Hi, I need you to start on an uncrewed survey catamaran. Ports and coastal surveyors want seabed maps without paying a crew for two days and nights at a time. We're a start-up and two harbour authorities have agreed to run our first boats next season, so getting boats to them beats polish, and they must be able to fix one with ordinary marine spares. Plan for 12 a year. I want build cost under €180,000 without the sonars.

It should survey for 65 hours at 4 to 5 knots and make 9 knots on the way out. It carries a multibeam sonar head, up to 50 kg, 460 x 290 mm and 135 mm tall, on six M10 bolts on a 130 mm circle. That has to work wholly below the keels and come up clear of the water for transit. It also launches, tows and recovers a side-scan towfish by itself: 150 mm across the body, 1.5 m long, 36 kg, with 200 m of line out and a pull of up to 75 kg. The boat must fit a deck slot of 8.3 x 3.1 m when stowed, hang from a 3 tonne harbour crane with full tanks, and draw no more than 0.7 m with everything down.

Electrics are 24 V, good for 2.4 kW, and deck fittings are IP66. Fuel and ventilation follow the ISO small-craft standards, and someone ashore must be able to stop the boat. Our yard does boatbuilding in metal and composites, joinery, machining and painting. Around us are foundries, moulders, profile cutters, extruders, tube benders, rubber and foam converters, electronics assemblers and marine chandlers, so choose what suits.

## Design

**What 65 unattended hours ask for**

1. The load cases are a 20 kPa slam under the bridge (my assumption), a 75 kg tow pull (736 N), drag on a lowered sonar at 5 knots, and a lift of 3 t from two of four eyes (15 kN each).

2. Petrol outboards drive the boat. Batteries lose: about 4 kW for 65 h is 260 kWh, roughly 1.7 t of cells under a 3 t limit. Two bought 37 kW engines stand 1,630 mm apart, and any outboard dealer can service them.

**Hulls without moulds**

3. The hull is welded 5052 plate with 6061 sections. Moulded glass would need hull and deck tools paid for by twelve boats a year. Plate needs only cutting files, which can change after the first boat.

4. Curved plates bend in one direction only, so they can be rolled. Bottoms are 6.35 mm, sides and decks 4.76 mm, the cabin 3.04 mm. Each transom is 9.53 mm with a 19.05 mm engine pad.

5. Fifteen 50 x 80 x 4 box beams cross the bridge. The worst carries 510 mm of boat: 10.2 N/mm over 1,080 mm gives 75 MPa simply supported.

**Petrol away from sparks**

6. Four tanks, 290 l in all, stand two to a hull in the middle bays, between tight bulkheads. Batteries and chargers stay outside. Cables enter through gas-tight transits, blowers draw from the bottom of the bay, and every tank has its openings on top and a valve that closes without power.

**A sonar that goes down between the hulls**

7. A side pole loses because the slot leaves 150 mm beyond each side of a 2.8 m boat, and the head is 290 mm wide. A moon pool of 600 x 344 mm puts it on the centreline.

8. The head hangs from two 45 x 3 stainless columns driven by a Tr24x5 screw with 914 mm of travel. Lowered, its flange is clear below the keel bars and its face stays 25 mm above the propeller guards' lowest line. Raised, it sits 77 mm above the tunnel roof's underside.

9. Head and moving parts weigh about 67 kg, or 660 N; the drive gives 2,000 N. At that force and 25 mm/s it needs 50 W, or about 170 W through a 30 % efficient screw, from a 200 W motor. A double-row bearing takes the thrust. Drag puts about 200 N m on the columns at the lower bushes, 26 MPa.

**Getting the towfish home**

10. A fixed boom would leave the fish swinging outside the stern. A ramp would put it in the water between the propellers. A frame that swings 70° aft carries the tow point 0.7 m behind them, and brings the fish back between the engines to lie above the deck.

11. Fully out, the head's pivot is 1,295 mm behind the frame's: 736 N x 1.295 m = 953 N m, plus about 470 N m for the frame itself. That is about 1,420 of the 1,500 N m at which the two hydraulic cylinders are rated. Each leg is a 110 x 76 mm box; 710 N m gives about 22 MPa just below its front plate, where it is weakest.

12. On the full drum the line pulls at 169 mm: 124 N m, about 143 with sheave losses. The 750 W, 75:1 gear motor gives 160 N m and has a brake. At its 260 N m peak on the last layer the line pulls 2.5 kN, within two 6005 bearings, each good for about 5.8 kN at rest; the drum key bears 96 MPa.

13. Equal pulleys turn the level wind's screw once per drum turn, moving the line its own 8 mm.

14. Tilt and steering come as sets with the engines. About 110 kg at 0.4 m needs 430 N m of tilt; the ram gives 700. Steering is rated 400 N m, to be proved afloat.

**Power, cables and hoses**

15. Two 24 V, 230 Ah batteries feed everything but the engines and their controls. Surveying takes 416 W, or 16.25 A, against 12 A of charge.

16. Cables run aft in fixed lanes through 100 mm holes in the bridge webs. A chain carries the sonar's cable; a slip ring takes the towfish's signals. Fuel lines cross the aft bays without a joint, and no bilge hose passes a bulkhead.

17. Two buttons, a radio receiver, a watchdog and the extinguishers' contacts share one stop chain. Opening it cuts ignition, tank valves and the 24 V actuators, but leaves bilge pumps and radios live.

**Making it**

- Plate parts: laser-cut, then folded or rolled where needed. Plate of 6.35 mm and up is usually tapped; thinner plate gets clinch nuts for its screws.
- Beams, stringers, posts and struts: sawn from stock sections.
- Bow and grab rails, and the hoops of mast, guard and engine cages: bent from 6061-T4 tube.
- Pins, bearing housings and drum shaft: turned. The lifter's yoke is milled from plate.
- Sheaves, line rollers and most plain bushes: turned acetal, which needs no grease in salt water.
- Fender: extruded EPDM, cut to length.
- Bought: engines, gear motors, cylinders, power pack, tanks, pumps, batteries, sensors, glands and hatches.

**Build order and service**

1. Weld tunnel roof, inner walls, beams and frames; add stringers, soles and tank trays while the hulls are open.
2. Plate the hulls, then fit transoms, decks, cabin and rails. Air-test the tight bays and paint.
3. Fit tanks through the deck hatches, the extra pair first, because they pass aft over the main trays. Cabin gear goes in by the door.
4. Bolt on the engines; a hatch in each well reaches the lower nuts.
5. Bench-test lifter, winch and frame. Lifter and winch go down as units; the stern frame's base is bolted down before its legs go on. Then reeve the line.

Each deck unit unbolts again for repair.

**Check against the brief**

- Slot 8.3 x 3.1 m: met, 7.5 x 2.8 m over fenders and cages, stowed, and about 7.9 m long with the engines tilted.
- 3 t crane: met on the mass budget, lifting with a spreader: 2,400 kg, or 2,615 kg if all the fuel came on top. 15 kN on an eye's 68 x 12.7 mm beside its hole is 17 MPa. Weigh the first boat.
- Draught 0.7 m: about 0.62 m to the guards, or 0.66 m with the engines trimmed fully in; to be tested at launch.
- 65 hours: electrically met, 4.25 A x 65 h = 276 of 460 Ah. Fuel allows 4.4 l/h for both engines, less what the run out at 9 knots burns; both to be tested.
- 4 to 5 and 9 knots: to be tested.
- Sonar load and positions: met, 660 N on a 2,000 N drive, and a raised face about 0.32 m above still water.
- Towfish: 200 m of line out is met: 208 m less 4 m reeved leaves over five wraps. The 75 kg pull is met by calculation, with only 5 % to spare on the frame's cylinders and the frame's weight estimated; if that takes over 547 N m, they must be larger. Automatic recovery is to be tested.
- 24 V, 2.4 kW: met, 100 A from a battery feed fused at 250 A.
- IP66: glands and breathers are rated for it; the other deck fittings are to be tested. The hulls themselves breathe through louvres.
- ISO fuel and ventilation, and the shore stop: designed in, to be tested.
- Twelve a year and €180,000: not costed; parts and yard hours must be priced before release. Flat plate without tooling, stock sections and bought engines serve both.
- Ordinary marine spares: engines, pumps and hatches are; lifter screw, winch drive and slip ring aren't, so each harbour needs a set.
- Next season: no schedule yet; lead times have to be worked out.

Weak spots, open until mended or proved:

- The longest wet-deck panels are about 490 mm clear. A 20 kPa slam gives 0.5 x 0.02 x 490² / 4.76² = 106 MPa at their edges, above the roughly 90 MPa at which welded 5052 yields. They may dent. Four more beams must go in before release, which brings that to 65 MPa; how each new cell drains, and how one beam fits into the 61 mm under the cabin sole, has to be worked out. The model doesn't have these beams yet.
- A snag on a nearly empty drum could put 2.5 kN x 0.62 m / 0.085 m = 18 kN on the head's stops. The controller must pay out, and this needs a test; the stop pins must be worked out for that load, or made thicker.
- Drag leans the sonar back by an estimated 0.1 to 0.2° at 5 knots, to be calibrated out.
- The upright stern frame hides some sky from the aft satellite antenna; if its fixes suffer, the arch must be raised.

One rule is missed: the boat works through two nights with side lights but no white masthead or stern light. Before release it must carry a fixed all-round white light, which serves for both on a boat under 12 m, at least 1 m above the side lights and not hidden by radar or aerials. A stiff mount that lifts it over the radar, and its cable's way up, have to be worked out. The model doesn't have this light yet.

design.py (build123d, millimetres) builds the pieces and their assembly, and ends with product, the parts list, where each made piece names the folder of its shop programs. Its other words: bodies: what moves as one, the first standing still; joins: how the copies of a body hold; joints: a tree, each at 0 in the pose drawn; stops: copies that meet at the end of a range; loops: pins that close a linkage; couples: gears, screws, belts and cables; cables: drawn only; order: each copy with the way it comes from, and how far; show: about six seconds of the product at work; slings: cloth or cord fast to two bodies; carries: the load of its use; yearly: how many are made in a year; spec: the ratings, loads, sizes and flows of such a product; drives: what moves each axis; tools: tool points with their payload; balances: it walks, flies, swims or balances; unit: two parts of one bought reducer or screw. Part 1 of 7:

FILE: design.py
"""Uncrewed survey catamaran. x runs aft from the bow fender, y to starboard, z up from the propeller guards."""

import math
from functools import cache

from build123d import *


LENGTH, BEAM = 7500, 2800

THIN, LIGHT, SKIN, STOUT, THICK, HEAVY, SLAB = 1.9, 3.04, 4.76, 6.35, 9.53, 12.7, 19.05
FIT_UP = 0.1  # root gap of a weld against a rolled plate
CLINCH = {5: (6.4, 8.7, 2), 6: (8.7, 11, 4)}  # self-clinching nuts, where a plate is too thin to tap: hole, diameter, height

# Hull. A rolled plate is its corners, its radii and the direction of its rolls.
DECK, FOREDECK, WELL_FLOOR, KEEL = 1295, 1430, 880, 275
INNER_Y = 545  # inside of each hull's flat inner wall
TUNNEL_Y = INNER_Y - SKIN
TUNNEL_Z = 862
BOW_X, STEP_X, WELL_X = 60, 2680, 5900
TOPSIDE = (((-100, 380, FOREDECK), (430, 902, FOREDECK), (2230, 1333, FOREDECK), (7000, 1333, FOREDECK)), (1800, 10000), (-0.07, 0.07, 1))
LOWER_SIDE = (((-40, 420, 800), (900, 965, 800), (2600, 1288, 800), (7000, 1288, 800)), (2400, 11000), (-0.11, 0.02, 1))
BOTTOM = (((-120, INNER_Y, 960), (320, INNER_Y, 348), (1240, INNER_Y, KEEL), (9000, INNER_Y, KEEL)), (400, 3600), (1.5, 1, 0.16))
SHEER = (TOPSIDE[0], TOPSIDE[1], (0, 0, 1))
DECK_LIP = 7  # the deck's edge, beyond the topside's inner face
DECK_Y = TOPSIDE[0][-1][1] + DECK_LIP
KNUCKLE_Z, KNUCKLE_FALL = 920, 0.22  # at the stem, and its fall outboard
BUTT_X, LOWER_BUTT_X = 3500, 3870  # staggered butts of the plating
TRANSOM_X, TRANSOM_RAKE, TRANSOM_TOP = 6638, 8, 990
QUARTER_FALL = 25.6  # degrees by which the sheer drops beside the engine well
QUARTER_LENGTH = 935
HORN_Y, HORN_TOP_X, HORN_FOOT_X = (212, 335), 6865, 6810
POOL_X, POOL_LENGTH, POOL_WIDTH, POOL_TOP = 4070, 600, 344, 1365

# Framing
BULKHEADS = (900, STEP_X, 4850, WELL_X)
FORE_FRAMES, HATCH_FRAMES, RING_FRAMES = (1350, 1800, 2250), (3200, 5320), (3720, 4070, 4420)
PEAK_FRAME, WELL_FRAME = 560, 6300
FRAME_DEPTH, FLOOR_Z, SHELF_WIDTH = 85, 480, 35
STRINGER = (50, 6)
BOTTOM_STRINGERS, WALL_STRINGERS, SIDE_STRINGER = (790, 1040), (600, 1000), 1030
CROSSBEAM = (50, 80, 4)
ROOF_BEAMS, DECK_BEAMS = (2000, 2300, 2600, 3200, 3700, 4440, 5320, 5610), (3200, 3700, 4440, 5320)
BOW_BEAMS = (510, 1180, 1460)  # they keep the wet deck's panels under 500, for a slam of 20 kPa
LIMBER, STRINGER_DRAIN = 40, 14  # radius at the keel, and diameter
FLOOR_DRAINS, FLOOR_DRAIN = (1135, 1415, 1940, 2150, 2450, 2650, 3000, 3450, 3900, 4700, 5100, 5470, 5750), 30  # from each cell of cabin and bridge into the hulls
KEEL_BAR, KEEL_BAR_X, KNEES = (8, 60), (1700, 6600), (630, 994)
SOLE_Y, SOLE_Z = (680, 1140), FLOOR_Z + STOUT
CABIN_SOLE_X, CABIN_SOLE_Z = (1500, 2660), TUNNEL_Z + SKIN + CROSSBEAM[1] + STOUT
LOOM_Y, LOOM_Z, LOOM_HOLE = 273, 1130, 100  # the cable way through the bridge
HOSE_Y, HOSE_Z, HOSE_HOLE = 720, 1120, 25  # the fuel line through the bulkheads
CONTROL_Y = 860  # the engine's control cables through the well bulkhead
WALL_HOLES, WALL_HOLE_Z, WALL_HOLE = (1570, 2030, 2940, 4640, 5030, 5600), 1150, 140
MANHOLE, HAND_HOLE = ((2290, 2630), (1030, 1360)), ((2275, 2450), (600, 985))  # from the cabin into each fore bay: x and z in the wall, x and y in the deck
WELL_HATCH_X, WELL_HATCH, DRAIN_PLUG_AT = 6450, 200, (590, 30)
PEAK_HATCH_AT, PEAK_DRAIN_AT = (760, 1190), (580, 340)  # y and z in the collision bulkhead
LOOM_WAYS = [(x, s * LOOM_Y, LOOM_Z) for x in BULKHEADS[1:] for s in (-1, 1)]
WALL_WAYS = [(x, s * INNER_Y, WALL_HOLE_Z) for x in (*WALL_HOLES[:4], WALL_HOLES[5]) for s in (-1, 1)]  # the holes that cables and hoses pass
# The loom, by side: each cable's lane, its diameter, and whether it goes on aft of the tank bulkhead
BOTH_LOOMS = {"blower": (3, 6, False), "engine": (4, 9, True), "steering": (5, 9, True), "mid pump": (7, 6, False), "aft pump": (8, 6, True), "fuel": (9, 7, False), "charger": (11, 9, True)}
LOOMS = {-1: {"lift motor": (0, 9, False), "winch": (1, 16, True), "switches": (2, 4, False), "power pack": (6, 16, True), "winch brake": (10, 9, True), **BOTH_LOOMS},
         1: {"sonar": (0, 9, False), "slip ring": (1, 9, True), "aerials": (2, 12, True), "frame": (6, 7, True), "dock": (10, 5, True), **BOTH_LOOMS}}
LANE_R, LANES = 36, 12

# Fender
FENDER = (55, 135, 8)
FENDER_START_X = 2500  # of the lower run
LEDGE, FENDER_PILOT = 40, 4.5  # how far the ledge reaches under the rubber, and the holes for its screws

# Cabin: the corners of its starboard half, on the inside of the plating
ROOF, PLATFORM = 2062, 1848
CABIN = {"A": (STEP_X - 5, 1020, FOREDECK), "B": (1630, 1020, FOREDECK), "C": (2550, 920, ROOF), "D": (1840, 920, ROOF), "E": (1600, 530, ROOF),
         "N": (298, 533, FOREDECK), "F": (250, 455, FOREDECK), "P": (1170, 280, PLATFORM), "Q": (930, 265, PLATFORM), "R": (1375, 285, PLATFORM)}
FACETS = {"roof": "CDEedc", "aft": "ACca", "side": "ABDC", "bow": "BND", "cheek": "DNFE", "inner cheek": "EFP", "nose side": "PFQ",
          "nose": "QFfq", "recess side": "EPR", "recess": "ERre", "platform": "RPQqpr"}  # a small letter is the port corner

# Hatches
HATCH, HATCH_AT = (725, 610), ((3320, 920), (5305, 920))
DOOR = (500, 720)  # in the cabin's aft wall
LID_RADIUS, LID_LIP, COAMING, GASKET, SQUEEZE = 70, 10, 23, 10, 3.5
DOG_PITCH, DOG_OUT, DOG_POST = 360, 14, 26
LID_Z = COAMING + GASKET - SQUEEZE

# Deck fittings
VENT_X, VENT_TOP_X, VENT_Y, VENT_TOP = (3775, 4368), 4230, (1052, 1336), 1702
LOUVRES = {"side": (385, 290, 7), "front": (225, 150, 4)}  # width, height, blades
LOUVRE_TOP = 1672
HOOD_Y = (-300, 10)
HOOD = ((3335, DECK), (3410, 1678), (3600, 1708), (3675, 1672))
HOOD_THROAT = ((3530, DECK), (3530, 1555), (3615, 1615))
EYE_X, EYE_Z, EYE, EYE_DOUBLER = (2745, 5353), 1368, 116, (320, 50)
CHAIN_PLATE_DEPTH = 120  # behind the fender
FILL_X, BREATHERS = 2780, {"roof": (2476, 282), "bridge": (5560, 0)}
GOOSENECK, GOOSENECK_BEND, GOOSENECK_TURN, GOOSENECK_TAIL = (16, 2), 40, 150, 45  # each tank's vent: tube, radius, degrees, and length under the deck
GOOSENECK_X, GOOSENECKS = 2715, {"Main tank": (740, 1), "Extra tank": (690, -1)}  # y, and whether it hooks outboard or inboard
CLEATS = ((1070, 1005, FOREDECK, 15), (5775, 1285, DECK, 0))  # x, y, z, heading
OUTLETS = ((2376, -1, 1212), (4320, 1, 1098), (5633, 1, 1102))  # x, side, z
SCOOP, OUTLET_TAIL = (4145, 1, 1052), 55
RAIL_X, RAIL_Y, RAIL, RAIL_TOP = (3730, 6750), 280, (90, 20), 1350
RAIL_PADS = (3790, 4250, 4700, 5150, 5600, 6100, 6680)
RAIL_BOLT_Y = 245
GUARD_TUBE, GUARD_BEND = (32, 3), 100
BOW_RAIL = ((902, 160, 1815), (425, 160, 1815), (325, 268, 1450))
BOW_RUNG_Z = 1646
GRAB_X, GRAB_Y, GRAB_TOP, GRAB_TUBE = (1945, 2345), 830, 2150, (22, 2)
BOW_CAMERA_X, BOW_ANTENNA_X, BOW_STEP_TOP = 1210, 520, 1640
NOSE_VENT_X, PUCK_AT, BOW_CAMERA_SCREWS = 690, (1750, 590), ((0, -24), (0, 24))

# Mast
ROOF_TOP = ROOF + LIGHT
MAST_X, MAST_HOOPS = 2155, (-190, 190)
PLINTH_Y, PLINTH_TOP = 625, 2180
MAST_TIERS = ((PLINTH_Y, 2272), (340, 2416))  # half width and height of each pair of hoops
MAST_BEND, MAST_RUNGS = 80, (500, 245)
MAST_STRUT, MAST_STRUT_X, MAST_STRUT_Y = (60, 40, 3, 4), (2064, 2220), 450
MAST_DECKS = tuple(z + GUARD_TUBE[0] / 2 + STOUT for _, z in MAST_TIERS)
WEATHER_X, LIGHT_Y, RADOME_BOLTS = 2487, 555, (141.5, 233)
WHIP_X, WHIP_Y, WHIP_CLAMP, WHIP_TIP, WHIP_OFFSET = 2428, 780, (3340, 3372), 4153, 34

# Engines
ENGINE_Y = 815
TILT_AT, SWIVEL_X, PROPELLER_AT = (6745, 1040), 6900, (7205, 205)
MOUNT_HOLES = ((327, 55), (251, 258))  # standard outboard pattern: spacing, and distance under the transom's top
RAM_FOOT, RAM_HEAD = (6775, 700), (6830, 980)
RAM_PISTON = (39, 85)  # with its spacer; it bottoms at both ends of the tilt, before the engine meets its cage
TILLER, TILLER_Z, STEERING_ROD_Y = 200, 1100, -300
PROP_GUARD_R, PROP_GUARD_X, PROP_GUARD_ROD = 200, (7115, 7295), 10
SKEG, SKEG_BOLT = 10, (7072, 37)
CAGE_X, CAGE_Y = LENGTH - GUARD_TUBE[0] / 2, (395, 1295)
CAGE_HOOPS = {"upper": (6390, 1550, 1260), "lower": (6690, 1210, 1030)}  # outer foot's x, height at the back, inner foot's z
CAGE_FOOT_Y, CAGE_POSTS, CAGE_BEND = (290, 1308), (545, 1145), 125
CAGE_BRACES = {"outer": (6890, 7020), "inner": (7010, 6985)}  # x on the upper and on the lower hoop
STUB = 60

# Sonar lifter
LIFT_X, COLUMN_Y, COLUMN, YOKE_Z = 4090, 135, (45, 3), 2372
LIFT_BASE_Z, LIFT_CASE_TOP = POOL_TOP + HEAVY, 1437
LIFT_CASE, LIFT_HOUSING = 140, ((-200, -440), 1665)  # half length; y and top
LIFT_MOTOR_Y, LIFT_BELT_Z, LIFT_PULLEY = -325, 1420, 94.4
GUIDE_Z, GUIDE, GUIDE_BORE, BUSH_FLANGE, BUFFER = (1100, 1442), 64, 50, 4, 12
SONAR_Z = GUIDE_Z[0] - BUSH_FLANGE - BUFFER - THICK
DOCK_CONE, DOCK_SEAT = (23.5, 20, 16), 10  # radius at its tip, half angle and length; height of its seat
LIFT_STROKE = YOKE_Z - DOCK_CONE[2] - GUIDE_Z[1]
SCREW_D, SCREW_LEAD = 24, 5
CARRIER_X, CARRIER_Y, CARRIER_FOOT, CARRIER_TOP, CARRIER = (-20, 160), 66, 1545, 2625, (40, 56)

# Winch
WINCH_X, WINCH_Y, WINCH_TOP, WINCH_BOLTS = (4395, 4945), 200, 1806, (4440, 4900)
WINCH_TIES = ((4420, 1410), (4420, 1720), (4920, 1410))
WINCH_COVERS = {1: ((4400, 4930), (1490, 1785), (55, 15)), -1: ((4540, 4930), (1535, 1785), (70, 45))}  # x, z, chamfers above and below
WINCH_COVER_Y = 370
COVER_HOLES, COVER_HOLE_Y, COVER_HOLE_UP = {-1: 40, 1: 25}, 300, 40  # for the cables
DRUM_AT, DRUM_CORE, DRUM_FLANGE, DRUM_HALF, DRUM_SHAFT = (4640, 1640), 200, 430, 125, 25
LINE_LENGTH, TOW_RANGE, GROOVE = 208000, 200000, 9  # at full pay-out 4.3 m are reeved, and over five wraps stay on the drum
LINE, WOUND, DRUM_WALL, TIE_ROD, GUIDE_ROD = 8, 330, 5, 25, 20
WIND_AT, WIND_ROD_Z, WIND_STROKE, WIND_PULLEY = (4885, 1727), 1667, 115, 62.5
IDLER_AT, IDLER_TRAVEL = (4780, 1634.5), 8  # it takes up the belt
FAIRLEAD_Z = 1886

# Stern frame
FRAME_Y, FRAME_WIDTH = 305, 80
BASE_X, BASE_Z, BASE_HEIGHT = (5410, 6340), RAIL_TOP + THICK, 130
BASE_TOP = BASE_Z + BASE_HEIGHT
BASE_HOLES, TIES = (5529, 5625, 5828, 5925, 6022, 6119), (5900, 6310, 6700)
PUMP_TRAY_X, PUMP_TRAY_BOLTS = (5410, 5725), (5450, 5690)
PIVOT, KNEE, LEG_TOP = (6620, 1510), (6472, 1701), (6655, 2875)
ROCKER_PIVOT, ROCKER_LINK, ROCKER_ROD, CYLINDER_FOOT = (6392, 1556), (6270, 1720), (6220, 1745), (5673, 1544)
LEG_DEPTH, LEG_WIDTH, LEG_HOLES = 110, 76, (9, 100, 45)  # holes: count, pitch, diameter
FRAME_SWING = 70
PIN, PIVOT_PIN, FORK_GAP, PLAY = 16, 25, 22, 0.4
TOP_TUBE, TOP_SLEEVE = (50, 6), (65, 7)
HEAD_HALF = 95
HOOP_TUBE, HOOP_BEND = (50, 3), 130
HOOPS = ((5500, BASE_TOP, 2203), (5885, BASE_TOP + 220, 2304))  # x, foot, top
PANEL_Z, ARCH_X, ARCH_TOP = (1755, 2080), 5595, 2418
SHEAVE_AT, SHEAVE_R = (6640, 2558), 110
GUIDE_SHEAVES, GUIDE_SHEAVE_R = ((5610, 2075), (5805, 2200)), 90  # the line runs over the first and under the second at every angle of the frame
GUIDE_ROLLER_X = 5445
CHEEK_Y, TOW_X, TOW_Z = LEG_WIDTH / 2 - STOUT, LEG_TOP[0], 2110
EXIT_SHEAVE_AT = (TOW_X + GUIDE_SHEAVE_R, TOW_Z)  # the line leaves it plumb under the head's pivot, or aft along its underside
HEAD_SWING, STOP_R = 85, 85  # the head's swing aft from the frame's line, and the radius of its stop pins
SADDLE_X, SADDLE_SLOPE, FINGERS = (6300, 7029), 30, (6430, 6560)
FISH_X, FISH_Z, FISH_R = (5760, 7270), 1890, 75
CRADLE_X, CRADLE_Y, CRADLE_TOP = (5740, 6488), 130, 1820
NOSE_ROLLER_X, NOSE_ROLLER = 5860, 80

# Equipment under the covers. Each unit has two screwed feet: length, width, height, and where its copies stand (x, y, turn).
# All petrol is in the two middle bays, between the step and tank bulkheads. They and the bridge between them are gas-tight to the cabin and the aft bays.
BLOWER_AT, BLOWER_GLAND_AT, BILGE_X, BILGE_Y, BILGE_Z = (3960, 1190), (3850, 1190), (2360, 3400, 5560), 637, 305
DUCT, DUCT_Z = (75, 3), (460, 1420)  # draws from the lowest third of the bay, to ISO 11105, and ends above the louvres' sills
UNITS = {"Service battery": (520, 270, 220, [(2140, s * 370, 0) for s in (-1, 1)]), "Inverter": (330, 220, 110, [(1700, 0, 90)]),
         "Charger": (200, 140, 70, [(1700, s * 380, 0) for s in (-1, 1)]), "Motion sensor": (110, 70, 80, [(2570, 0, 90)]), "Main switch": (90, 70, 75, [(2560, 370, 90)]),
         "Pump fuses": (120, 60, 35, [(2560, -370, 90)]), "Engine control": (240, 170, 100, [(5170, s * 1000, 0) for s in (-1, 1)]),
         "Sonar interface": (160, 110, 50, [(1900, s * 115, 90) for s in (-1, 1)]), "Stop receiver": (100, 60, 40, [(2470, -440, 90)]),
         "Starter battery": (260, 175, 200, [(5720, s * 800, 0) for s in (-1, 1)]), "Water separator": (100, 100, 230, [(2900, s * 900, 90) for s in (-1, 1)]),
         "Extinguisher": (300, 110, 120, [(2760, s * 900, 90) for s in (-1, 1)]),
         "Bilge pump": (76, 76, 140, [(x, s * BILGE_Y, 0) for s in (-1, 1) for x in BILGE_X]),
         "Blower": (124, 124, 130, [(BLOWER_AT[0], s * BLOWER_AT[1], 0) for s in (-1, 1)]),
         "Computer": (230, 190, 80, [(-105, 0, 90)]), "Radio": (160, 110, 50, [(125, 0, 90)]), "Network switch": (160, 110, 45, [(125, 0, 90)]),
         "Motor driver": (110, 80, 40, [(-110, y, 0) for y in (-165, -55, 55, 165)]), "Contactor": (70, 60, 70, [(120, -165, 0)]), "Fuse block": (120, 60, 35, [(110, 165, 0)])}
FOOT_OUT, FOOT_THICK = 12, 4
TANKS = {"Main tank": (580, 400, 450, 3320), "Extra tank": (480, 340, 345, 4020)}  # length, width, height, x
TANK_Y, TANK_Z, TANK_CORNER, TANK_BOSS = 910, SOLE_Z + SKIN, 30, 24
TANK_OUTLET, TANK_VENT, TANK_SENDER = (150, -55), (90, 55), (-120, 110)
NECK, NECK_FROM_END, NECK_LEAN = (38, 95), 75, {"Main tank": 60, "Extra tank": 45}  # diameter and length; it leans forward from the tank's top
STRAP, STRAP_SEAT, STRAP_PLATE, STRAP_SCREW = (50, 2), 3, 3, 9  # the last is from the tank's end
TANK_PAD, PAD_FITTED, PAD_Z, PAD_Y, PAD_FROM_END, TRAY_HEIGHT, TRAY_BEND = (100, 50, 25), 24, 60, 90, 100, 95, 6
VALVE_TOP, VALVE_TAIL = 70, (50, 15)  # length and height
SEPARATOR_TAILS = {"Main tank": (0, -24), "Extra tank": (-24, 8), "engine": (16, 18)}
# Bore and outside of each hose. It is pushed over a barbed tail as large as its bore, and clipped.
FEED_HOSE, VENT_HOSE, BILGE_HOSE, HOSE_GRIP, PUMP_SPOUT_X = (10, 16), (16, 23), (25, 32), 30, 16
FILL_HOSE, FILL_Y, FILL_HOLE, FILL_TAIL = 50, {"Main tank": 110, "Extra tank": -110}, 52, 50
EARTH_AT = (1545, 0)
POWER_BOX, POWER_BOX_X = (420, 460, 110), 2280
BOARD, BOARD_AT, BOARD_HOLES = (160, 120, 1.6), (100, 0), [(s * 74, t * 54) for s in (-1, 1) for t in (-1, 1)]
BOARD_PLUGS = {"supply": (55, 45), "contactor": (40, -45), "port stop": (65, -15), "starboard stop": (65, 15), "port engine": (0, -42), "starboard engine": (0, 42),
               "port light": (-65, -15), "starboard light": (-65, 15), "switches": (-40, -42), "drivers": (-45, 42), "computer": (28, 25),
               "port fuel": (0, -52), "starboard fuel": (0, 52), "frame": (-45, 52), "dock": (-40, -52)}
RACK, RACK_AT, RACK_MOUNT = (500, 320), (2250, 700), 25
DECK_GLANDS = {"lift motor": (4195, -395), "sonar": (4300, 400), "winch": (5010, -400), "winch brake": (5060, -400), "slip ring": (5010, 400),
               "power pack": (5260, -70), "frame": (5260, 70), "aerials": (5380, 400)}


# ---------------------------------------------------------------- ways of drawing

UP = (Align.CENTER, Align.CENTER, Align.MIN)
DOWN = (Align.CENTER, Align.CENTER, Align.MAX)
ALONG_X = (0, 90, 0)
CUT = Mode.SUBTRACT
SIDES = (-1, 1)


def tan(degrees):
    return math.tan(math.radians(degrees))


def elevation(y):
    """The plane across the boat's beam at y, drawn in x and z."""
    return Plane.XZ.offset(-y)


def station(x):
    """The plane across the boat's length at x, drawn in y and z."""
    return Plane.YZ.offset(x)


def level(z):
    return Plane.XY.offset(z)


def aimed(origin, z, x=None):
    return Plane(origin, x_dir=x, z_dir=z).location


def space(x=(-500, 8000), y=(-1500, 1500), z=(-500, 3000)):
    """A block between limits."""
    return Solid.make_box(x[1] - x[0], y[1] - y[0], z[1] - z[0], Plane((x[0], y[0], z[0])))


def behind(plane):
    """All that lies behind a plane."""
    return Solid.make_box(20000, 20000, 10000).moved(plane.location * Pos(-10000, -10000, -10000))


def block(x, y, z, radius=0, mode=Mode.ADD):
    solid = space(sorted(x), sorted(y), sorted(z))
    add(solid.fillet(radius, solid.edges()) if radius else solid, mode=mode)


def rod(start, end, d, mode=Mode.ADD):
    way = Vector(end) - Vector(start)
    add(Solid.make_cylinder(d / 2, way.length, Plane(start, z_dir=way)), mode=mode)


def outline(*corners, radius=0, mode=Mode.ADD):
    face = Face(Wire.make_polygon(corners))
    add(face.fillet_2d(radius, face.vertices()) if radius else face, mode=mode)


def panel(u, v, radius=0, mode=Mode.ADD):
    outline((u[0], v[0]), (u[1], v[0]), (u[1], v[1]), (u[0], v[1]), radius=radius, mode=mode)


def discs(d, *centres, mode=Mode.ADD):
    with Locations(*centres):
        Circle(d / 2, mode=mode)


def holes(d, *centres):
    discs(d, *centres, mode=CUT)


def web_between(a, b, width, mode=Mode.ADD):
    """A round-ended bar from a to b."""
    a, b = Vector(a), Vector(b)
    with Locations((a + b) / 2):
        SlotCenterToCenter((b - a).length, width, rotation=math.degrees(math.atan2(b.Y - a.Y, b.X - a.X)), mode=mode)


def centre_line(corners, radius):
    """Straights through the corners, joined by arcs of one radius, or of one each."""
    corners = [Vector(p) for p in corners]
    at, edges = corners[0], []
    for a, b, c, r in zip(corners, corners[1:], corners[2:], radius if isinstance(radius, list) else [radius] * len(corners)):
        into, out = (b - a).normalized(), (c - b).normalized()
        tangent = r * tan(into.get_angle(out) / 2)
        edges += [Edge.make_line(at, b - into * tangent), Edge.make_tangent_arc(b - into * tangent, into, b + out * tangent)]
        at = b + out * tangent
    return Wire([*edges, Edge.make_line(at, corners[-1])])


def folded_section(corners, thickness, radius=None):
    """Sheet bent along a line through the middle of its thickness."""
    trace(centre_line(corners, (radius or 1.5 * thickness) + thickness / 2).edges(), line_width=thickness)


def bent(corners, radius, d, wall=None):
    """Tube or rod bent along a centre line."""
    path = centre_line(corners, radius)
    with BuildPart(mode=Mode.PRIVATE) as tube:
        with BuildSketch(Plane(corners[0], z_dir=Vector(corners[1]) - Vector(corners[0]))):
            Circle(d / 2)
            if wall:
                Circle(d / 2 - wall, mode=CUT)
        sweep(path=path)
    return tube.part


def turned(*profile):
    """A body turned about z from its (radius, z) corners."""
    with BuildPart(mode=Mode.PRIVATE) as body:
        with BuildSketch(Plane.XZ):
            outline(*profile)
        revolve(axis=Axis.Z)
    return body.part


def round_tube(d, wall, length):
    with BuildPart(mode=Mode.PRIVATE) as tube:
        with BuildSketch():
            Circle(d / 2)
            Circle(d / 2 - wall, mode=CUT)
        extrude(amount=length)
    return tube.part


def bar(w, h, length, wall=0, radius=0):
    """Flat bar or box section along z."""
    with BuildPart(mode=Mode.PRIVATE) as stock:
        with BuildSketch():
            panel((-w / 2, w / 2), (-h / 2, h / 2), radius)
            if wall:
                panel((wall - w / 2, w / 2 - wall), (wall - h / 2, h / 2 - wall), max(radius - wall, 0), mode=CUT)
        extrude(amount=length)
    return stock.part


def mitred(stock, start, end):
    """Stock along z, sawn at two (z, degrees) cuts that lean in x."""
    return stock & behind(Plane((0, 0, start[0]), z_dir=(tan(start[1]), 0, -1))) & behind(Plane((0, 0, end[0]), z_dir=(-tan(end[1]), 0, 1)))


def strut_place(strut):
    (a, way_a), (b, _) = strut
    return aimed(a, b - a, (b - a).cross(way_a))


def strut_notches(strut):
    """Where each mating tube crosses a strut, in the strut's own frame: a point and a direction."""
    plane = Plane(strut_place(strut))
    return [(plane.to_local_coords(at), plane.to_local_coords(at + way.normalized()) - plane.to_local_coords(at)) for at, way in strut]


def strut_span(strut):
    return GUARD_TUBE[0] / 4, round((strut[1][0] - strut[0][0]).length - GUARD_TUBE[0] / 4, 1)


def coped(strut):
    """A straight tube between two others, notched to sit on them."""
    start, end = strut_span(strut)
    with BuildPart(mode=Mode.PRIVATE) as tube:
        add(round_tube(*GUARD_TUBE, end - start).moved(Pos(0, 0, start)))
        for at, way in strut_notches(strut):
            rod(at - way * 60, at + way * 60, GUARD_TUBE[0] + 0.1, CUT)
    return tube.part


def stub_cuts(foot):
    return (0.03, round(foot[1].get_angle(foot[2]), 2)), (STUB, 0)


def stub_place(foot):
    """A foot is a point on a plate, the way in which the tube leaves it, and the plate's normal."""
    at, way, normal = foot
    return aimed(at, way, way * way.dot(normal) - normal)


def stub(foot):
    """The mitred end of a bent tube, butt-welded to it"""
    return mitred(round_tube(*GUARD_TUBE, 3 * STUB).moved(Pos(0, 0, -STUB)), *stub_cuts(foot))


def flipped(point):
    x, y, z = point
    return Vector(x, -y, z)


def to_port(place, about="y"):
    """The place on the port side of a piece that is symmetric in its own y or z."""
    plane = Plane(place)
    return aimed(flipped(plane.origin), flipped(plane.z_dir) * (1 if about == "y" else -1), flipped(plane.x_dir))


def both_sides(places):
    """Starboard places, after their mirror images."""
    places = list(places)
    return [*map(to_port, places), *places]


def pair(plate, middle=None):
    """A flat piece drawn on the starboard side: turned over to port, and as drawn."""
    middle = middle or aimed(plate.center(), max(plate.faces().filter_by(GeomType.PLANE), key=lambda f: f.area).normal_at())
    return [to_port(middle, "z") * middle.inverse() * plate, plate]


def abreast(piece, *ys):
    """Copies on both sides of the centre line, port first."""
    return [Pos(0, s * y, 0) * piece for s in SIDES for y in ys]


def placed(places, piece):
    return [place * piece for place in places]


def port(piece):
    return piece.mirror(Plane.XZ)


# ---------------------------------------------------------------- standard parts

@cache
def make_cap_screw(d, length):
    """ISO 4762, stainless."""
    head, key = {3: (5.5, 2.5), 4: (7, 3), 5: (8.5, 4), 6: (10, 5), 8: (13, 6), 10: (16, 8), 12: (18, 10)}[d]
    with BuildPart() as screw:
        Cylinder(head / 2, d, align=UP)
        Cylinder(d / 2, length, align=DOWN)
        add(Solid.extrude(Face(Wire.make_polygon([Vector(key / math.sqrt(3), 0, d).rotate(Axis.Z, 60 * k) for k in range(6)])), (0, 0, -0.55 * d)), mode=CUT)
    return screw.part


COUNTERSINK = 13.44  # ISO 10642 M6


def make_countersunk_screw():
    """ISO 10642 M6x20, stainless."""
    with BuildPart() as screw:
        add(turned((0, -20), (3, -20), (3, 3 - COUNTERSINK / 2), (COUNTERSINK / 2, 0), (0, 0)))
        with BuildSketch():
            RegularPolygon(2, 6, major_radius=False)
        extrude(amount=-2.5, mode=CUT)
    return screw.part


@cache
def make_lock_nut(d=10):
    """ISO 7040."""
    flats, hexagon, height = {10: (16, 8.4, 11.4), 12: (18, 10.8, 14.4)}[d]
    with BuildPart() as nut:
        with BuildSketch():
            RegularPolygon(flats / 2, 6, major_radius=False)
        extrude(amount=hexagon)
        Cylinder(flats / 2 - 0.5, height, align=UP)
        Cylinder(d / 2, height, align=UP, mode=CUT)
    return nut.part


def make_tapping_screw():
    """6.3 x 50, pan head."""
    return turned((0, -50), (0.65, -50), (3.15, -45), (3.15, 0), (6, 0), (6, 3), (4, 5.2), (0, 5.2))


LARGE_WASHER = (13, 37, 3)  # ISO 7093 M12


def make_e_clip():
    """DIN 6799, for a groove of 12."""
    with BuildPart() as clip:
        with BuildSketch():
            Circle(11.5)
            Circle(6, mode=CUT)
            panel((0, 12), (-5.2, 5.2), mode=CUT)
        extrude(amount=1.3)
    return clip.part


def make_bearing_ring(bore, outside, width):
    return round_tube(outside, (outside - bore) / 2, width)


def make_circlip(groove, thickness, width):
    """DIN 471, in its groove."""
    with BuildPart() as clip:
        with BuildSketch():
            Circle(groove / 2 + width)
            Circle(groove / 2, mode=CUT)
            panel((0, groove), (-2, 2), mode=CUT)
        extrude(amount=thickness)
    return clip.part


def make_thin_nut(flats, height):
    """M12."""
    with BuildPart() as nut:
        with BuildSketch():
            RegularPolygon(flats / 2, 6, major_radius=False)
            Circle(6, mode=CUT)
        extrude(amount=height)
    return nut.part


def make_clinch_nut(d):
    """It stands on the plate's far face, z = 0."""
    shank, body, height = CLINCH[d]
    return turned((d / 2, -0.9), (shank / 2, -0.9), (shank / 2, 0), (body / 2, 0), (body / 2, height), (d / 2, height))


def make_grommet(hole, plate, *ways):
    """Its lips grip a plate that lies under z = 0; each way is a diameter and a place."""
    r = hole / 2
    with BuildPart() as grommet:
        add(turned((0, -plate - 2), (r + 1, -plate - 2), (r + 3, -plate), (r, -plate), (r, 0), (r + 3, 0), (r + 3, 2), (0, 2)))
        with BuildSketch():
            for d, spot in ways:
                discs(d, spot)
        extrude(amount=10, both=True, mode=CUT)
    return grommet.part


def lane_spot(side, lane):
    """Across the boat and up, from the middle of a cable way."""
    turn = 2 * math.pi * lane / LANES
    return side * LANE_R * math.cos(turn), LANE_R * math.sin(turn)


def make_transit(side, aft):
    """A gas-tight cable seal in a web, about the middle of its hole. Each way closes on one cable; the screws that squeeze it are not drawn"""
    r, face = LOOM_HOLE / 2 + 0.3, (SKIN, 1) if aft else (0, -1)
    with BuildPart() as transit:
        add(turned(*[(u, face[0] + face[1] * v) for u, v in ((0, -36), (r - 2, -36), (r, -30), (r, 0), (r + 8, 0), (r + 8, 4), (0, 4))]))
        with BuildSketch():
            for lane, d, goes_on in LOOMS[side].values():
                if goes_on or not aft:
                    discs(d, lane_spot(side, lane))
        extrude(amount=50, both=True, mode=CUT)
    return transit.part


def make_tube_plug(d, wall, way=None):
    """Its ribs are 0.8 larger than the tube's bore."""
    r = d / 2 - wall
    with BuildPart() as plug:
        add(turned((0, -9), (r - 1, -9), (r + 0.4, -6), (r - 0.5, -6), (r + 0.4, -3), (r, -3), (r, 0), (d / 2, 0), (d / 2 - 2, 3), (0, 3)))
        if way:
            rod((*way, -10), (*way, 10), 11, CUT)
    return plug.part


def make_gland(d=25):
    """A cable gland, its thread toward -z. The insert that closes on each cable is not drawn"""
    flats, height = {20: (24, 24), 25: (32, 30)}[d]
    with BuildPart() as gland:
        with BuildSketch():
            RegularPolygon(flats / 2, 6, major_radius=False)
        extrude(amount=8)
        add(turned((0, -10), (d / 2, -10), (d / 2, 0), (flats / 2 - 1, 0), (flats / 2 - 1, height - 8), (flats / 2 - 5, height), (0, height)))
        Cylinder(flats / 2 - 7, 80, mode=CUT)
    return gland.part


# ---------------------------------------------------------------- the hull's surfaces, starboard side

def rolled_corners(surface, inset=0):
    """A rolled surface's section square to its rolls, moved inward: corners, radii, and the inward normal of each flat."""
    corners, radii, rolls = surface
    rolls = Vector(rolls).normalized()
    corners = [Vector(p) - rolls * Vector(p).dot(rolls) for p in corners]
    inward = [(b - a).cross(rolls).normalized() for a, b in zip(corners, corners[1:])]
    mitres = [(a + b) / (1 + a.dot(b)) for a, b in zip([inward[0], *inward], [*inward, inward[-1]])]
    return [p + m * inset for p, m in zip(corners, mitres)], [r - inset for r in radii], inward


@cache
def inside(surface, inset=0):
    """All that lies inside a rolled surface."""
    corners, radii, inward = rolled_corners(surface, inset)
    rolls = Vector(surface[2]).normalized() * 9000
    back = [corners[-1], corners[-1] + inward[-1] * 2500, corners[0] + inward[-1] * 2500, corners[0]]
    rim = Wire([*centre_line(corners, radii).edges(), *Wire.make_polygon(back, close=False).edges()])
    return Solid.extrude(Face(rim).moved(Pos(-rolls)), 2 * rolls)


def plating(surface, limits, thickness, inset=0):
    """The part of a rolled surface within the limits, thickened outward (inward, if negative) with square edges."""
    corners, radii, inward = rolled_corners(surface, inset)
    rolls = Vector(surface[2]).normalized() * 8900
    patches = [Face.extrude(edge.moved(Pos(-rolls)), 2 * rolls) for edge in centre_line(corners, radii).edges()]
    for limit in limits:
        patches = [face for patch in patches if (kept := patch & limit) for face in kept.faces()]
    skin = Shell(patches) if len(patches) > 1 else patches[0]
    return Solid.thicken(skin, thickness * (1 if skin.faces()[0].normal_at().dot(inward[1]) < 0 else -1))


def knuckle(offset=0):
    """The plane of the spray knuckle's upper face."""
    return Plane((0, INNER_Y, KNUCKLE_Z), x_dir=(1, 0, 0), z_dir=(0, KNUCKLE_FALL, 1)).offset(offset)


def above(plane):
    return behind(Plane(plane.origin, z_dir=-plane.z_dir))


def transom(offset=0):
    """The transom's inner face, drawn in y and up its rake."""
    return Plane((TRANSOM_X, 0, KEEL), x_dir=(0, 1, 0), z_dir=(1, 0, -tan(TRANSOM_RAKE))).offset(offset)


def up_transom(z):
    return (z - KEEL) / math.cos(math.radians(TRANSOM_RAKE))


def transom_x(z):
    return TRANSOM_X + (z - KEEL) * tan(TRANSOM_RAKE)


def quarter(offset=0):
    """The top of the sloping sheer beside the engine well, drawn down its slope and in y."""
    return Plane((WELL_X + SKIN, 0, DECK), x_dir=(1, 0, -tan(QUARTER_FALL)), z_dir=(tan(QUARTER_FALL), 0, 1)).offset(offset)


def bottom_z(y):
    return KEEL + (y - INNER_Y) * BOTTOM[2][2]


def topside_y(z):
    return TOPSIDE[0][-1][1] - (FOREDECK - z) * TOPSIDE[2][1]


def cut_at(plane, *solids):
    """What a plane has in common with all the solids, as a face to sketch with."""
    face = Face.make_rect(20000, 20000, plane)
    for solid in solids:
        face = (face & solid).faces()[0]
    return plane.to_local_coords(face)


def under_decks():
    return space(x=(0, STEP_X + SKIN), z=(0, FOREDECK - SKIN)) + space(z=(0, DECK - SKIN))


# ---------------------------------------------------------------- shell plating

@cache
def make_fore_topside(side):
    with BuildPart() as plate:
        add(plating(TOPSIDE, [space(x=(0, BUTT_X), y=(INNER_Y, 1500)), above(knuckle(FIT_UP)), under_decks()], SKIN))
        if side < 0:
            add(Solid.make_cylinder(16.1, 40).moved(to_port(outlet_place(OUTLETS[0])) * Pos(0, 0, -20)), mode=CUT)
    return plate.part if side > 0 else port(plate.part)


def outlet_place(outlet):
    """Where a skin fitting sits on the topside, its x pointing forward and its z out."""
    x, side, z = outlet
    at, normal = inside(TOPSIDE, -SKIN).find_intersection_points(Axis((x, 2000, z), (0, -1, 0)))[0]
    place = aimed(at, normal, Vector(0, 0, 1).cross(normal))
    return place if side > 0 else to_port(place)


def chain_place(x):
    """On the starboard topside, under the deck at a lifting eye; x runs up the plating and z out of it."""
    plane = Plane(outlet_place((x, 1, DECK - SKIN - 0.02)))
    return aimed(plane.origin, plane.z_dir, plane.y_dir)


def make_chain_plate():
    """Lapped on the topside in line with its eye, so that the deck is not bent."""
    with BuildPart() as plate:
        with BuildSketch():
            outline((0, -EYE / 2), (0, EYE / 2), (-CHAIN_PLATE_DEPTH, EYE / 2 - 15), (-CHAIN_PLATE_DEPTH, 15 - EYE / 2))
        extrude(amount=THICK)
    return plate.part


def wall_openings(fore, aft):
    """Cable holes, drains, and the notches through which the deck beams' ends are welded."""
    holes(WALL_HOLE, *[(x, WALL_HOLE_Z) for x in WALL_HOLES if fore < x < aft])
    holes(FLOOR_DRAIN, *[(x, max(tunnel_top(x), TUNNEL_Z + SKIN) + FLOOR_DRAIN / 2 + 1) for x in FLOOR_DRAINS if fore < x < aft])
    width, depth, wall = CROSSBEAM
    for x in DECK_BEAMS:
        if fore < x < aft:
            panel((x - width / 2 + wall, x + width / 2 - wall), (DECK - SKIN - depth + wall, DECK + 10), 4, CUT)


def make_aft_topside(side):
    with BuildPart() as plate:
        add(plating(TOPSIDE, [space(x=(BUTT_X, 7000), z=(0, DECK - SKIN)), above(knuckle(FIT_UP)), behind(transom(-FIT_UP)), behind(quarter(-SKIN))], SKIN))
        for outlet in (*OUTLETS[1:], SCOOP) if side > 0 else ():
            add(Solid.make_cylinder(16.1, 40).moved(outlet_place(outlet) * Pos(0, 0, -20)), mode=CUT)
    return plate.part if side > 0 else port(plate.part)


def lower_side(x, *limits):
    stem_y = INNER_Y - SKIN * rolled_corners(LOWER_SIDE)[2][0].Y + 0.03
    return plating(LOWER_SIDE, [space(x=x, y=(stem_y, 1500)), behind(knuckle(-SKIN - FIT_UP)), inside(BOTTOM, FIT_UP), *limits], -SKIN)


def make_fore_lower_side(side):
    with BuildPart() as plate:
        add(lower_side((0, LOWER_BUTT_X)))
    return plate.part if side > 0 else port(plate.part)


def make_aft_lower_side():
    with BuildPart() as plate:
        add(lower_side((LOWER_BUTT_X, 7000), behind(transom())))
    return plate.part


def make_fore_bottom(side):
    with BuildPart() as plate:
        add(plating(BOTTOM, [space(x=(0, BUTT_X), y=(INNER_Y, 1500)), inside(LOWER_SIDE, -4)], STOUT))
    return plate.part if side > 0 else port(plate.part)


def make_aft_bottom():
    with BuildPart() as plate:
        add(plating(BOTTOM, [space(x=(BUTT_X, 7000), y=(INNER_Y, 1500)), inside(LOWER_SIDE, -4), behind(transom(-0.9))], STOUT))
    return plate.part


def make_knuckle_shelf(x):
    """Carries the topside outboard of the lower side, and goes on inside as a stringer."""
    with BuildPart() as shelf:
        with BuildSketch(knuckle()):
            add(cut_at(knuckle(), inside(TOPSIDE, -SKIN - 2), space(x=x, y=(INNER_Y + 1.1, 1500)), behind(transom(-0.7))))
            add(cut_at(knuckle(), inside(LOWER_SIDE, SHELF_WIDTH)), mode=CUT)
        extrude(amount=-SKIN)
    return shelf.part


def make_fore_inner_wall():
    plane = elevation(INNER_Y)
    with BuildPart() as wall:
        with BuildSketch(plane):
            add(cut_at(plane, inside(LOWER_SIDE, -3), inside(BOTTOM, -8), space(x=(0, BUTT_X)), under_decks()))
            add(cut_at(plane, inside(TOPSIDE, -3), space(x=(0, 500), z=(KNUCKLE_Z - SKIN, FOREDECK - SKIN))))
            wall_openings(0, BUTT_X)
            panel(*MANHOLE, 60, CUT)
        extrude(amount=SKIN)
    return wall.part


def make_aft_inner_wall():
    foot, sill = KEEL - 8, WELL_FLOOR - SKIN
    with BuildPart() as wall:
        with BuildSketch(elevation(INNER_Y)):
            outline((BUTT_X, foot), (transom_x(foot), foot), (transom_x(sill), sill), (WELL_X + SKIN, sill), (WELL_X + SKIN, DECK - SKIN), (BUTT_X, DECK - SKIN))
            wall_openings(BUTT_X, WELL_X)
        extrude(amount=SKIN)
    return wall.part


MOUNT_BOLTS = [(s * pitch / 2, up_transom(TRANSOM_TOP) - drop) for pitch, drop in MOUNT_HOLES for s in SIDES]


def make_transom():
    side, sill, top = topside_y(WELL_FLOOR) + SKIN, up_transom(WELL_FLOOR - SKIN), up_transom(TRANSOM_TOP)
    with BuildPart() as plate:
        with BuildSketch(transom()):
            outline((TUNNEL_Y, -8), (side - 16, up_transom(bottom_z(side) - 10)), (side, up_transom(890)), (1270, up_transom(890)), (1130, top),
                    (HORN_Y[1], top), (HORN_Y[1], sill), (TUNNEL_Y, sill))
            holes(13, *[(ENGINE_Y + y, z) for y, z in MOUNT_BOLTS])
            holes(20, DRAIN_PLUG_AT)
        extrude(amount=THICK)
    return plate.part


def make_transom_pad():
    with BuildPart() as pad:
        with BuildSketch(transom(THICK)):
            panel((-205, 205), (up_transom(TRANSOM_TOP) - 340, up_transom(TRANSOM_TOP)), 15)
            holes(13, *MOUNT_BOLTS)
        extrude(amount=SLAB)
    return pad.part


def make_transom_knee(y):
    foot, top = bottom_z(y + STOUT), WELL_FLOOR - SKIN
    with BuildPart() as knee:
        with BuildSketch(elevation(y + STOUT)):
            outline((WELL_FRAME + SKIN, foot), (transom_x(foot), foot), (transom_x(top), top), (transom_x(top) - 120, top), (WELL_FRAME + SKIN, foot + 120))
            holes(2 * LIMBER, (transom_x(foot), foot))
        extrude(amount=STOUT)
    return knee.part


def make_drain_plug():
    with BuildPart() as plug:
        add(turned((0, -12), (10, -12), (10, 0), (15, 0), (15, 4), (0, 4)))
        with BuildSketch(level(4)):
            RegularPolygon(8.5, 6, major_radius=False)
        extrude(amount=8)
    return plug.part


def make_tunnel_bow():
    """The bow plate between the stems, and the tunnel's roof under the cabin."""
    middle = TUNNEL_Z + SKIN / 2
    with BuildPart() as plate:
        with BuildSketch(Plane.XZ):
            folded_section([(70, FOREDECK - SKIN - 0.35), (118, 1060), (1900, middle), (STEP_X, middle)], SKIN)
        extrude(amount=TUNNEL_Y, both=True)
    return plate.part


def pool_opening(margin=0, mode=CUT):
    panel((POOL_X - POOL_LENGTH / 2 - margin, POOL_X + POOL_LENGTH / 2 + margin), (-POOL_WIDTH / 2 - margin, POOL_WIDTH / 2 + margin), 10 + margin, mode=mode)


def make_tunnel_roof():
    with BuildPart() as plate:
        with BuildSketch(level(TUNNEL_Z)):
            panel((STEP_X, WELL_X + SKIN), (-TUNNEL_Y, TUNNEL_Y))
            pool_opening()
        extrude(amount=SKIN)
    return plate.part


def make_pool_trunk():
    """One of the moon pool's two halves, about the pool's centre."""
    x, y = (POOL_LENGTH + SKIN) / 2, (POOL_WIDTH + SKIN) / 2
    with BuildPart() as half:
        with BuildSketch(level(TUNNEL_Z + SKIN)):
            folded_section([(-x, 0), (-x, y), (x, y), (x, 0)], SKIN, 10)
        extrude(amount=POOL_TOP - THICK - TUNNEL_Z - SKIN)
    return half.part


LIFT_BOLTS = [(LIFT_X + s * (LIFT_CASE + 20), t * 188) for s in SIDES for t in SIDES]


def make_pool_flange():
    with BuildPart() as flange:
        with BuildSketch(level(POOL_TOP)):
            panel((POOL_X - 350, POOL_X + 322), (-210, 210), 10)
            pool_opening()
            holes(8, *LIFT_BOLTS)
        extrude(amount=-THICK)
    return flange.part


# ---------------------------------------------------------------- framing

def frame_top(x):
    return (FOREDECK if x <= STEP_X else DECK if x <= WELL_X else WELL_FLOOR) - SKIN


def shelf_edge(x):
    """The plane of the knuckle shelf's inner edge at a station, its normal pointing outboard."""
    plane = knuckle()
    at, _ = inside(LOWER_SIDE, SHELF_WIDTH).find_intersection_points(Axis(plane.from_local_coords((x, 1500)), -plane.y_dir))[0]
    return Plane(at, z_dir=plane.y_dir)


def make_frame(x):
    """A bulkhead, a ring frame or, under a hatch, a frame that is open at the top. Each but the three tight bulkheads has a limber hole at the keel.

    Its slot fits the knuckle shelf. A tight bulkhead is welded without a break all round its edge and that slot, and its bay is tested with air."""
    plane, top = station(x), frame_top(x)
    hull = space(y=(INNER_Y, 1500), z=(0, top))
    with BuildPart() as frame:
        with BuildSketch(plane):
            add(cut_at(plane, hull, inside(LOWER_SIDE, SKIN + FIT_UP), inside(BOTTOM, FIT_UP), behind(knuckle(-SKIN - FIT_UP))))
            add(cut_at(plane, hull, inside(TOPSIDE, FIT_UP), above(knuckle(FIT_UP))))
            add(cut_at(plane, hull, behind(shelf_edge(x).offset(-FIT_UP)), above(knuckle(-10)), behind(knuckle(10))))
            if x in BULKHEADS[2:]:
                holes(HOSE_HOLE, (HOSE_Y, HOSE_Z))
            if x == WELL_X:
                holes(HOSE_HOLE, (CONTROL_Y, HOSE_Z))
            if x == BULKHEADS[0]:
                holes(WELL_HATCH, PEAK_HATCH_AT)
                holes(20, PEAK_DRAIN_AT)
            if x not in BULKHEADS[:3]:
                holes(2 * LIMBER, (INNER_Y, min(v.Y for v in vertices())))
            if x == PEAK_FRAME:
                holes(120, (INNER_Y + 170, 1200))
            elif x not in BULKHEADS:
                head = top + 200 if x in HATCH_FRAMES else top - FRAME_DEPTH
                window = cut_at(plane, space(y=(INNER_Y + FRAME_DEPTH, 1500), z=(FLOOR_Z, head)), inside(LOWER_SIDE, FRAME_DEPTH))
                outline(*[edge @ 0 for edge in window.outer_wire().order_edges()], radius=45, mode=CUT)
                stringer_notches(x)
        extrude(amount=SKIN)
    return frame.part


def stringer_spots(bay):
    """Where each starboard stringer of a bay meets the plating, in y and z, and the way in which it stands square on it: inner wall, bottom, topside."""
    spots = [((INNER_Y, z), (1, 0)) for z in WALL_STRINGERS if bay < 3]
    spots += [((y, bottom_z(y)), (-BOTTOM[2][2], 1)) for y in BOTTOM_STRINGERS if bay in (1, 2)]
    spots += [((topside_y(SIDE_STRINGER), SIDE_STRINGER), (-1, TOPSIDE[2][1]))] * (bay == 2)
    return [(Vector(at), Vector(way).normalized()) for at, way in spots]


def stringer_notches(x):
    for at, way in stringer_spots(sum(fore < x for fore in BULKHEADS) - 1):
        with Locations(at):
            Rectangle(2 * (STRINGER[0] + FIT_UP), STRINGER[1] + 2 * FIT_UP, rotation=math.degrees(math.atan2(way.Y, way.X)), mode=CUT)


def make_stringer(bay):
    """Its -x edge is welded to the plating, in staggered runs of 75 at 150, and water passes it between each two frames."""
    fore, aft = BULKHEADS[bay:bay + 2]
    frames = sorted(x for x in (fore, aft, *FORE_FRAMES, *HATCH_FRAMES, *RING_FRAMES) if fore <= x <= aft)
    with BuildPart() as stringer:
        add(bar(*STRINGER, aft - fore - SKIN))
        for a, b in zip(frames, frames[1:]):
            at = Vector(11 - STRINGER[0] / 2, 0, (a + b) / 2 - fore)
            rod(at - Vector(0, 10), at + Vector(0, 10), STRINGER_DRAIN, CUT)
    return stringer.part


def stringer_places(bay):
    plane = station(BULKHEADS[bay] + SKIN)
    return both_sides(aimed(plane.from_local_coords(at + way * STRINGER[0] / 2), (1, 0, 0), (0, way.X, way.Y)) for at, way in stringer_spots(bay))


def make_keel_bar():
    return bar(*KEEL_BAR, KEEL_BAR_X[1] - KEEL_BAR_X[0])


def make_crossbeam():
    w, h, wall = CROSSBEAM
    return bar(w, h, 2 * TUNNEL_Y, wall, 5)


def make_bridge_web(x):
    with BuildPart() as web:
        with BuildSketch(station(x)):
            panel((-TUNNEL_Y, TUNNEL_Y), (max(tunnel_top(x), TUNNEL_Z + SKIN), frame_top(x)))
            holes(LOOM_HOLE, *[(s * LOOM_Y, LOOM_Z) for s in SIDES])
            if x == BULKHEADS[0]:
                holes(LIMBER, (0, tunnel_top(x)))
        extrude(amount=SKIN)
    return web.part


def tunnel_top(x):
    fall = (1060 - TUNNEL_Z - SKIN / 2) / (1900 - 118)
    return 1060 - (x - 118) * fall + SKIN / 2 * math.hypot(1, fall)

def beam_places():
    """The crossbeams, from their port ends: on the tunnel's roof, under the bridge deck, and on the tunnel's sloping bow."""
    half, across = CROSSBEAM[1] / 2, (0, 1, 0)
    return [*[aimed((x, -TUNNEL_Y, z), across, (1, 0, 0)) for xs, z in ((ROOF_BEAMS, TUNNEL_Z + SKIN + half), (DECK_BEAMS, DECK - SKIN - half)) for x in xs],
            *[aimed((x, -TUNNEL_Y, tunnel_top(x)), across, (1, 0, tunnel_top(x + 1) - tunnel_top(x))) * Pos(0, -half) for x in BOW_BEAMS]]


# ---------------------------------------------------------------- decks and engine wells

def make_foredeck():
    """One half; it is open under the cabin."""
    plane = level(FOREDECK)
    with BuildPart() as deck:
        with BuildSketch(plane):
            add(cut_at(plane, inside(SHEER, -DECK_LIP), space(x=(BOW_X, STEP_X + SKIN), y=(0, 1500))))
            outline((BULKHEADS[0] + 40, -50), (STEP_X - 60, -50), (STEP_X - 60, 515), (BULKHEADS[0] + 40, 515), radius=30, mode=CUT)
            panel(*HAND_HOLE, 50, CUT)
            holes(CLINCH[6][0], *[(RACK_AT[0] + x, RACK_AT[1] + y) for x, y in RACK_FEET])
        extrude(amount=-SKIN)
    return deck.part


def make_side_deck():
    with BuildPart() as deck:
        with BuildSketch(level(DECK)):
            panel((STEP_X + SKIN, WELL_X + SKIN), (INNER_Y - SKIN / 2, DECK_Y))
            with Locations(*HATCH_AT):
                RectangleRounded(*[v - 2 * LID_LIP - 2 * SKIN for v in HATCH], LID_RADIUS - LID_LIP - SKIN, mode=CUT)
            holes(DUCT[0] + 0.2, BLOWER_AT)
            holes(20, BLOWER_GLAND_AT)
            holes(FILL_HOLE, *[(FILL_X, TANK_Y + y) for y in FILL_Y.values()])
            holes(GOOSENECK[0] + 0.2, *[(GOOSENECK_X, y) for y, _ in GOOSENECKS.values()])
        extrude(amount=-SKIN)
    return deck.part


DECK_BUTT_X = BULKHEADS[2] + SKIN / 2  # the bridge's two deck plates are welded from above, onto the web between them


def make_bridge_deck(aft=False):
    x = (DECK_BUTT_X, WELL_X + SKIN) if aft else (STEP_X + SKIN, DECK_BUTT_X)
    with BuildPart() as deck:
        with BuildSketch(level(DECK)):
            panel(x, (SKIN / 2 - INNER_Y, INNER_Y - SKIN / 2))
            holes(25, *[at for at in DECK_GLANDS.values() if x[0] < at[0] < x[1]])
            if aft:
                holes(BREATHER_HOLE, BREATHERS["bridge"])
            else:
                pool_opening(SKIN + FIT_UP)
                panel((HOOD[0][0] + 30, HOOD_THROAT[0][0] - 30), (HOOD_Y[0] + 30, HOOD_Y[1] - 30), 20, mode=CUT)
        extrude(amount=-SKIN)
    return deck.part


BREATHER_HOLE = 40


def make_breather():
    """Bedded in sealant. Its thread and back nut are not drawn"""
    r = BREATHER_HOLE / 2 - 0.1
    return turned((r - 4, -16), (r, -16), (r, 0), (38, 0), (38, 6), (30, 12), (0, 14), (0, 6), (r - 4, 6))


def make_deck_fill():
    """For 38 mm hose, with its cap; bedded in sealant."""
    r = FILL_HOLE / 2 - 0.1
    return turned((15, -FILL_TAIL), (19, -FILL_TAIL), (19, -16), (r, -12), (r, 0), (42, 0), (40, 4), (0, 5), (0, -6), (15, -6))


GOOSENECK_WAY = Vector(0, 0, 1).rotate(Axis.X, -GOOSENECK_TURN)
GOOSENECK_LINE = [Vector(0, 0, -GOOSENECK_TAIL), Vector(0, 0, 400), Vector(0, 0, 400) + GOOSENECK_WAY * 210]


def make_gooseneck():
    """A tank's own vent, to ISO 10088, in the cabin's lee. Its crest stands 290 over the filler, and its mouth faces down."""
    return bent(GOOSENECK_LINE, GOOSENECK_BEND, *GOOSENECK)


def gooseneck_places():
    return [Pos(GOOSENECK_X, s * y, DECK) * Rot(0, 0, 180 * (s * way < 0)) for s in SIDES for y, way in GOOSENECKS.values()]


def make_flame_screen():
    """A boot, stretched over the tube's end at z = 0. The gauze across its mouth is not drawn"""
    r = GOOSENECK[0] / 2 - 0.3
    return turned((r, -15), (11, -15), (14, 2), (14, 12), (11, 12), (r - GOOSENECK[1], 0), (r, 0))


def make_well_hatch():
    """In a well it reaches the lower engine nuts, and in a collision bulkhead the fore peak. Its lid unscrews from its frame, and is drawn in one with it"""
    r = WELL_HATCH / 2 - 0.1
    with BuildPart() as hatch:
        add(turned((r - 6, -18), (r, -18), (r, 0), (r + 22, 0), (r + 20, 6), (0, 6), (0, -4), (r - 6, -4)))
        with Locations(*[(s * 40, 0, 6) for s in SIDES]):
            Box(30, 70, 12, mode=CUT)
    return hatch.part


def make_well_floor():
    z = WELL_FLOOR - SKIN
    with BuildPart() as floor:
        with BuildSketch(level(z)):
            outline((WELL_X + SKIN, HORN_Y[0]), (HORN_FOOT_X, HORN_Y[0]), (HORN_FOOT_X, HORN_Y[1]), (transom_x(z), HORN_Y[1]),
                    (transom_x(z), topside_y(z)), (WELL_X + SKIN, topside_y(z)))
            holes(40, (6660, 440))  # scupper
            holes(WELL_HATCH, (WELL_HATCH_X, ENGINE_Y))
        extrude(amount=SKIN)
    return floor.part


HORN_GLAND, GLAND_PITCH, GLAND_PLATE_SCREWS = (6329, 1173), Vector(42, 0), [Vector(80, 0).rotate(Axis.Z, 60 * k) for k in range(6)]
# Each starter lead, the engine's cable and the steering's have a gland of their own
WELL_GLANDS = {"minus": GLAND_PITCH.rotate(Axis.Z, -150), "plus": GLAND_PITCH.rotate(Axis.Z, 150), "engine": Vector(0, 0), "steering": GLAND_PITCH}


def make_horn_wall(outer):
    with BuildPart() as wall:
        with BuildSketch(elevation(HORN_Y[1] if outer else HORN_Y[0] + SKIN)):
            outline((WELL_X + SKIN, WELL_FLOOR), (HORN_FOOT_X, WELL_FLOOR), (HORN_TOP_X, DECK), (WELL_X + SKIN, DECK))
            if outer:
                holes(130, HORN_GLAND)
                holes(CLINCH[6][0], *[Vector(HORN_GLAND) + spot for spot in GLAND_PLATE_SCREWS])
        extrude(amount=SKIN)
    return wall.part


HORN_END = Vector(DECK - WELL_FLOOR, 0, HORN_FOOT_X - HORN_TOP_X).normalized()


def make_horn_cap():
    rake, back = (HORN_TOP_X - HORN_FOOT_X) / (DECK - WELL_FLOOR), SKIN / 2 / HORN_END.X
    low, high = WELL_FLOOR - SKIN / 2 * HORN_END.Z, DECK - SKIN / 2
    with BuildPart() as cap:
        with BuildSketch(Plane.XZ):
            folded_section([(WELL_X + SKIN, high), *[(HORN_FOOT_X + (z - WELL_FLOOR) * rake - back, z) for z in (high, low)]], SKIN)
        extrude(amount=(HORN_Y[1] - HORN_Y[0]) / 2 - SKIN, both=True)
    return cap.part


def make_gland_plate():
    with BuildPart() as plate:
        with BuildSketch():
            Circle(100)
            holes(6.6, *GLAND_PLATE_SCREWS)
            holes(25, *WELL_GLANDS.values())
        extrude(amount=STOUT)
    return plate.part


GLAND_GASKET, GLAND_GAP = 4, 2.6  # its thickness, and as it is squeezed


def make_gland_gasket():
    with BuildPart() as gasket:
        with BuildSketch():
            Circle(98)
            Circle(67, mode=CUT)
            holes(6.6, *GLAND_PLATE_SCREWS)
        extrude(amount=-GLAND_GASKET)
    return gasket.part


def make_quarter_cap():
    with BuildPart() as cap:
        with BuildSketch(quarter()):
            panel((SKIN * tan(QUARTER_FALL), QUARTER_LENGTH), (1272, DECK_Y))
        extrude(amount=-SKIN)
    return cap.part
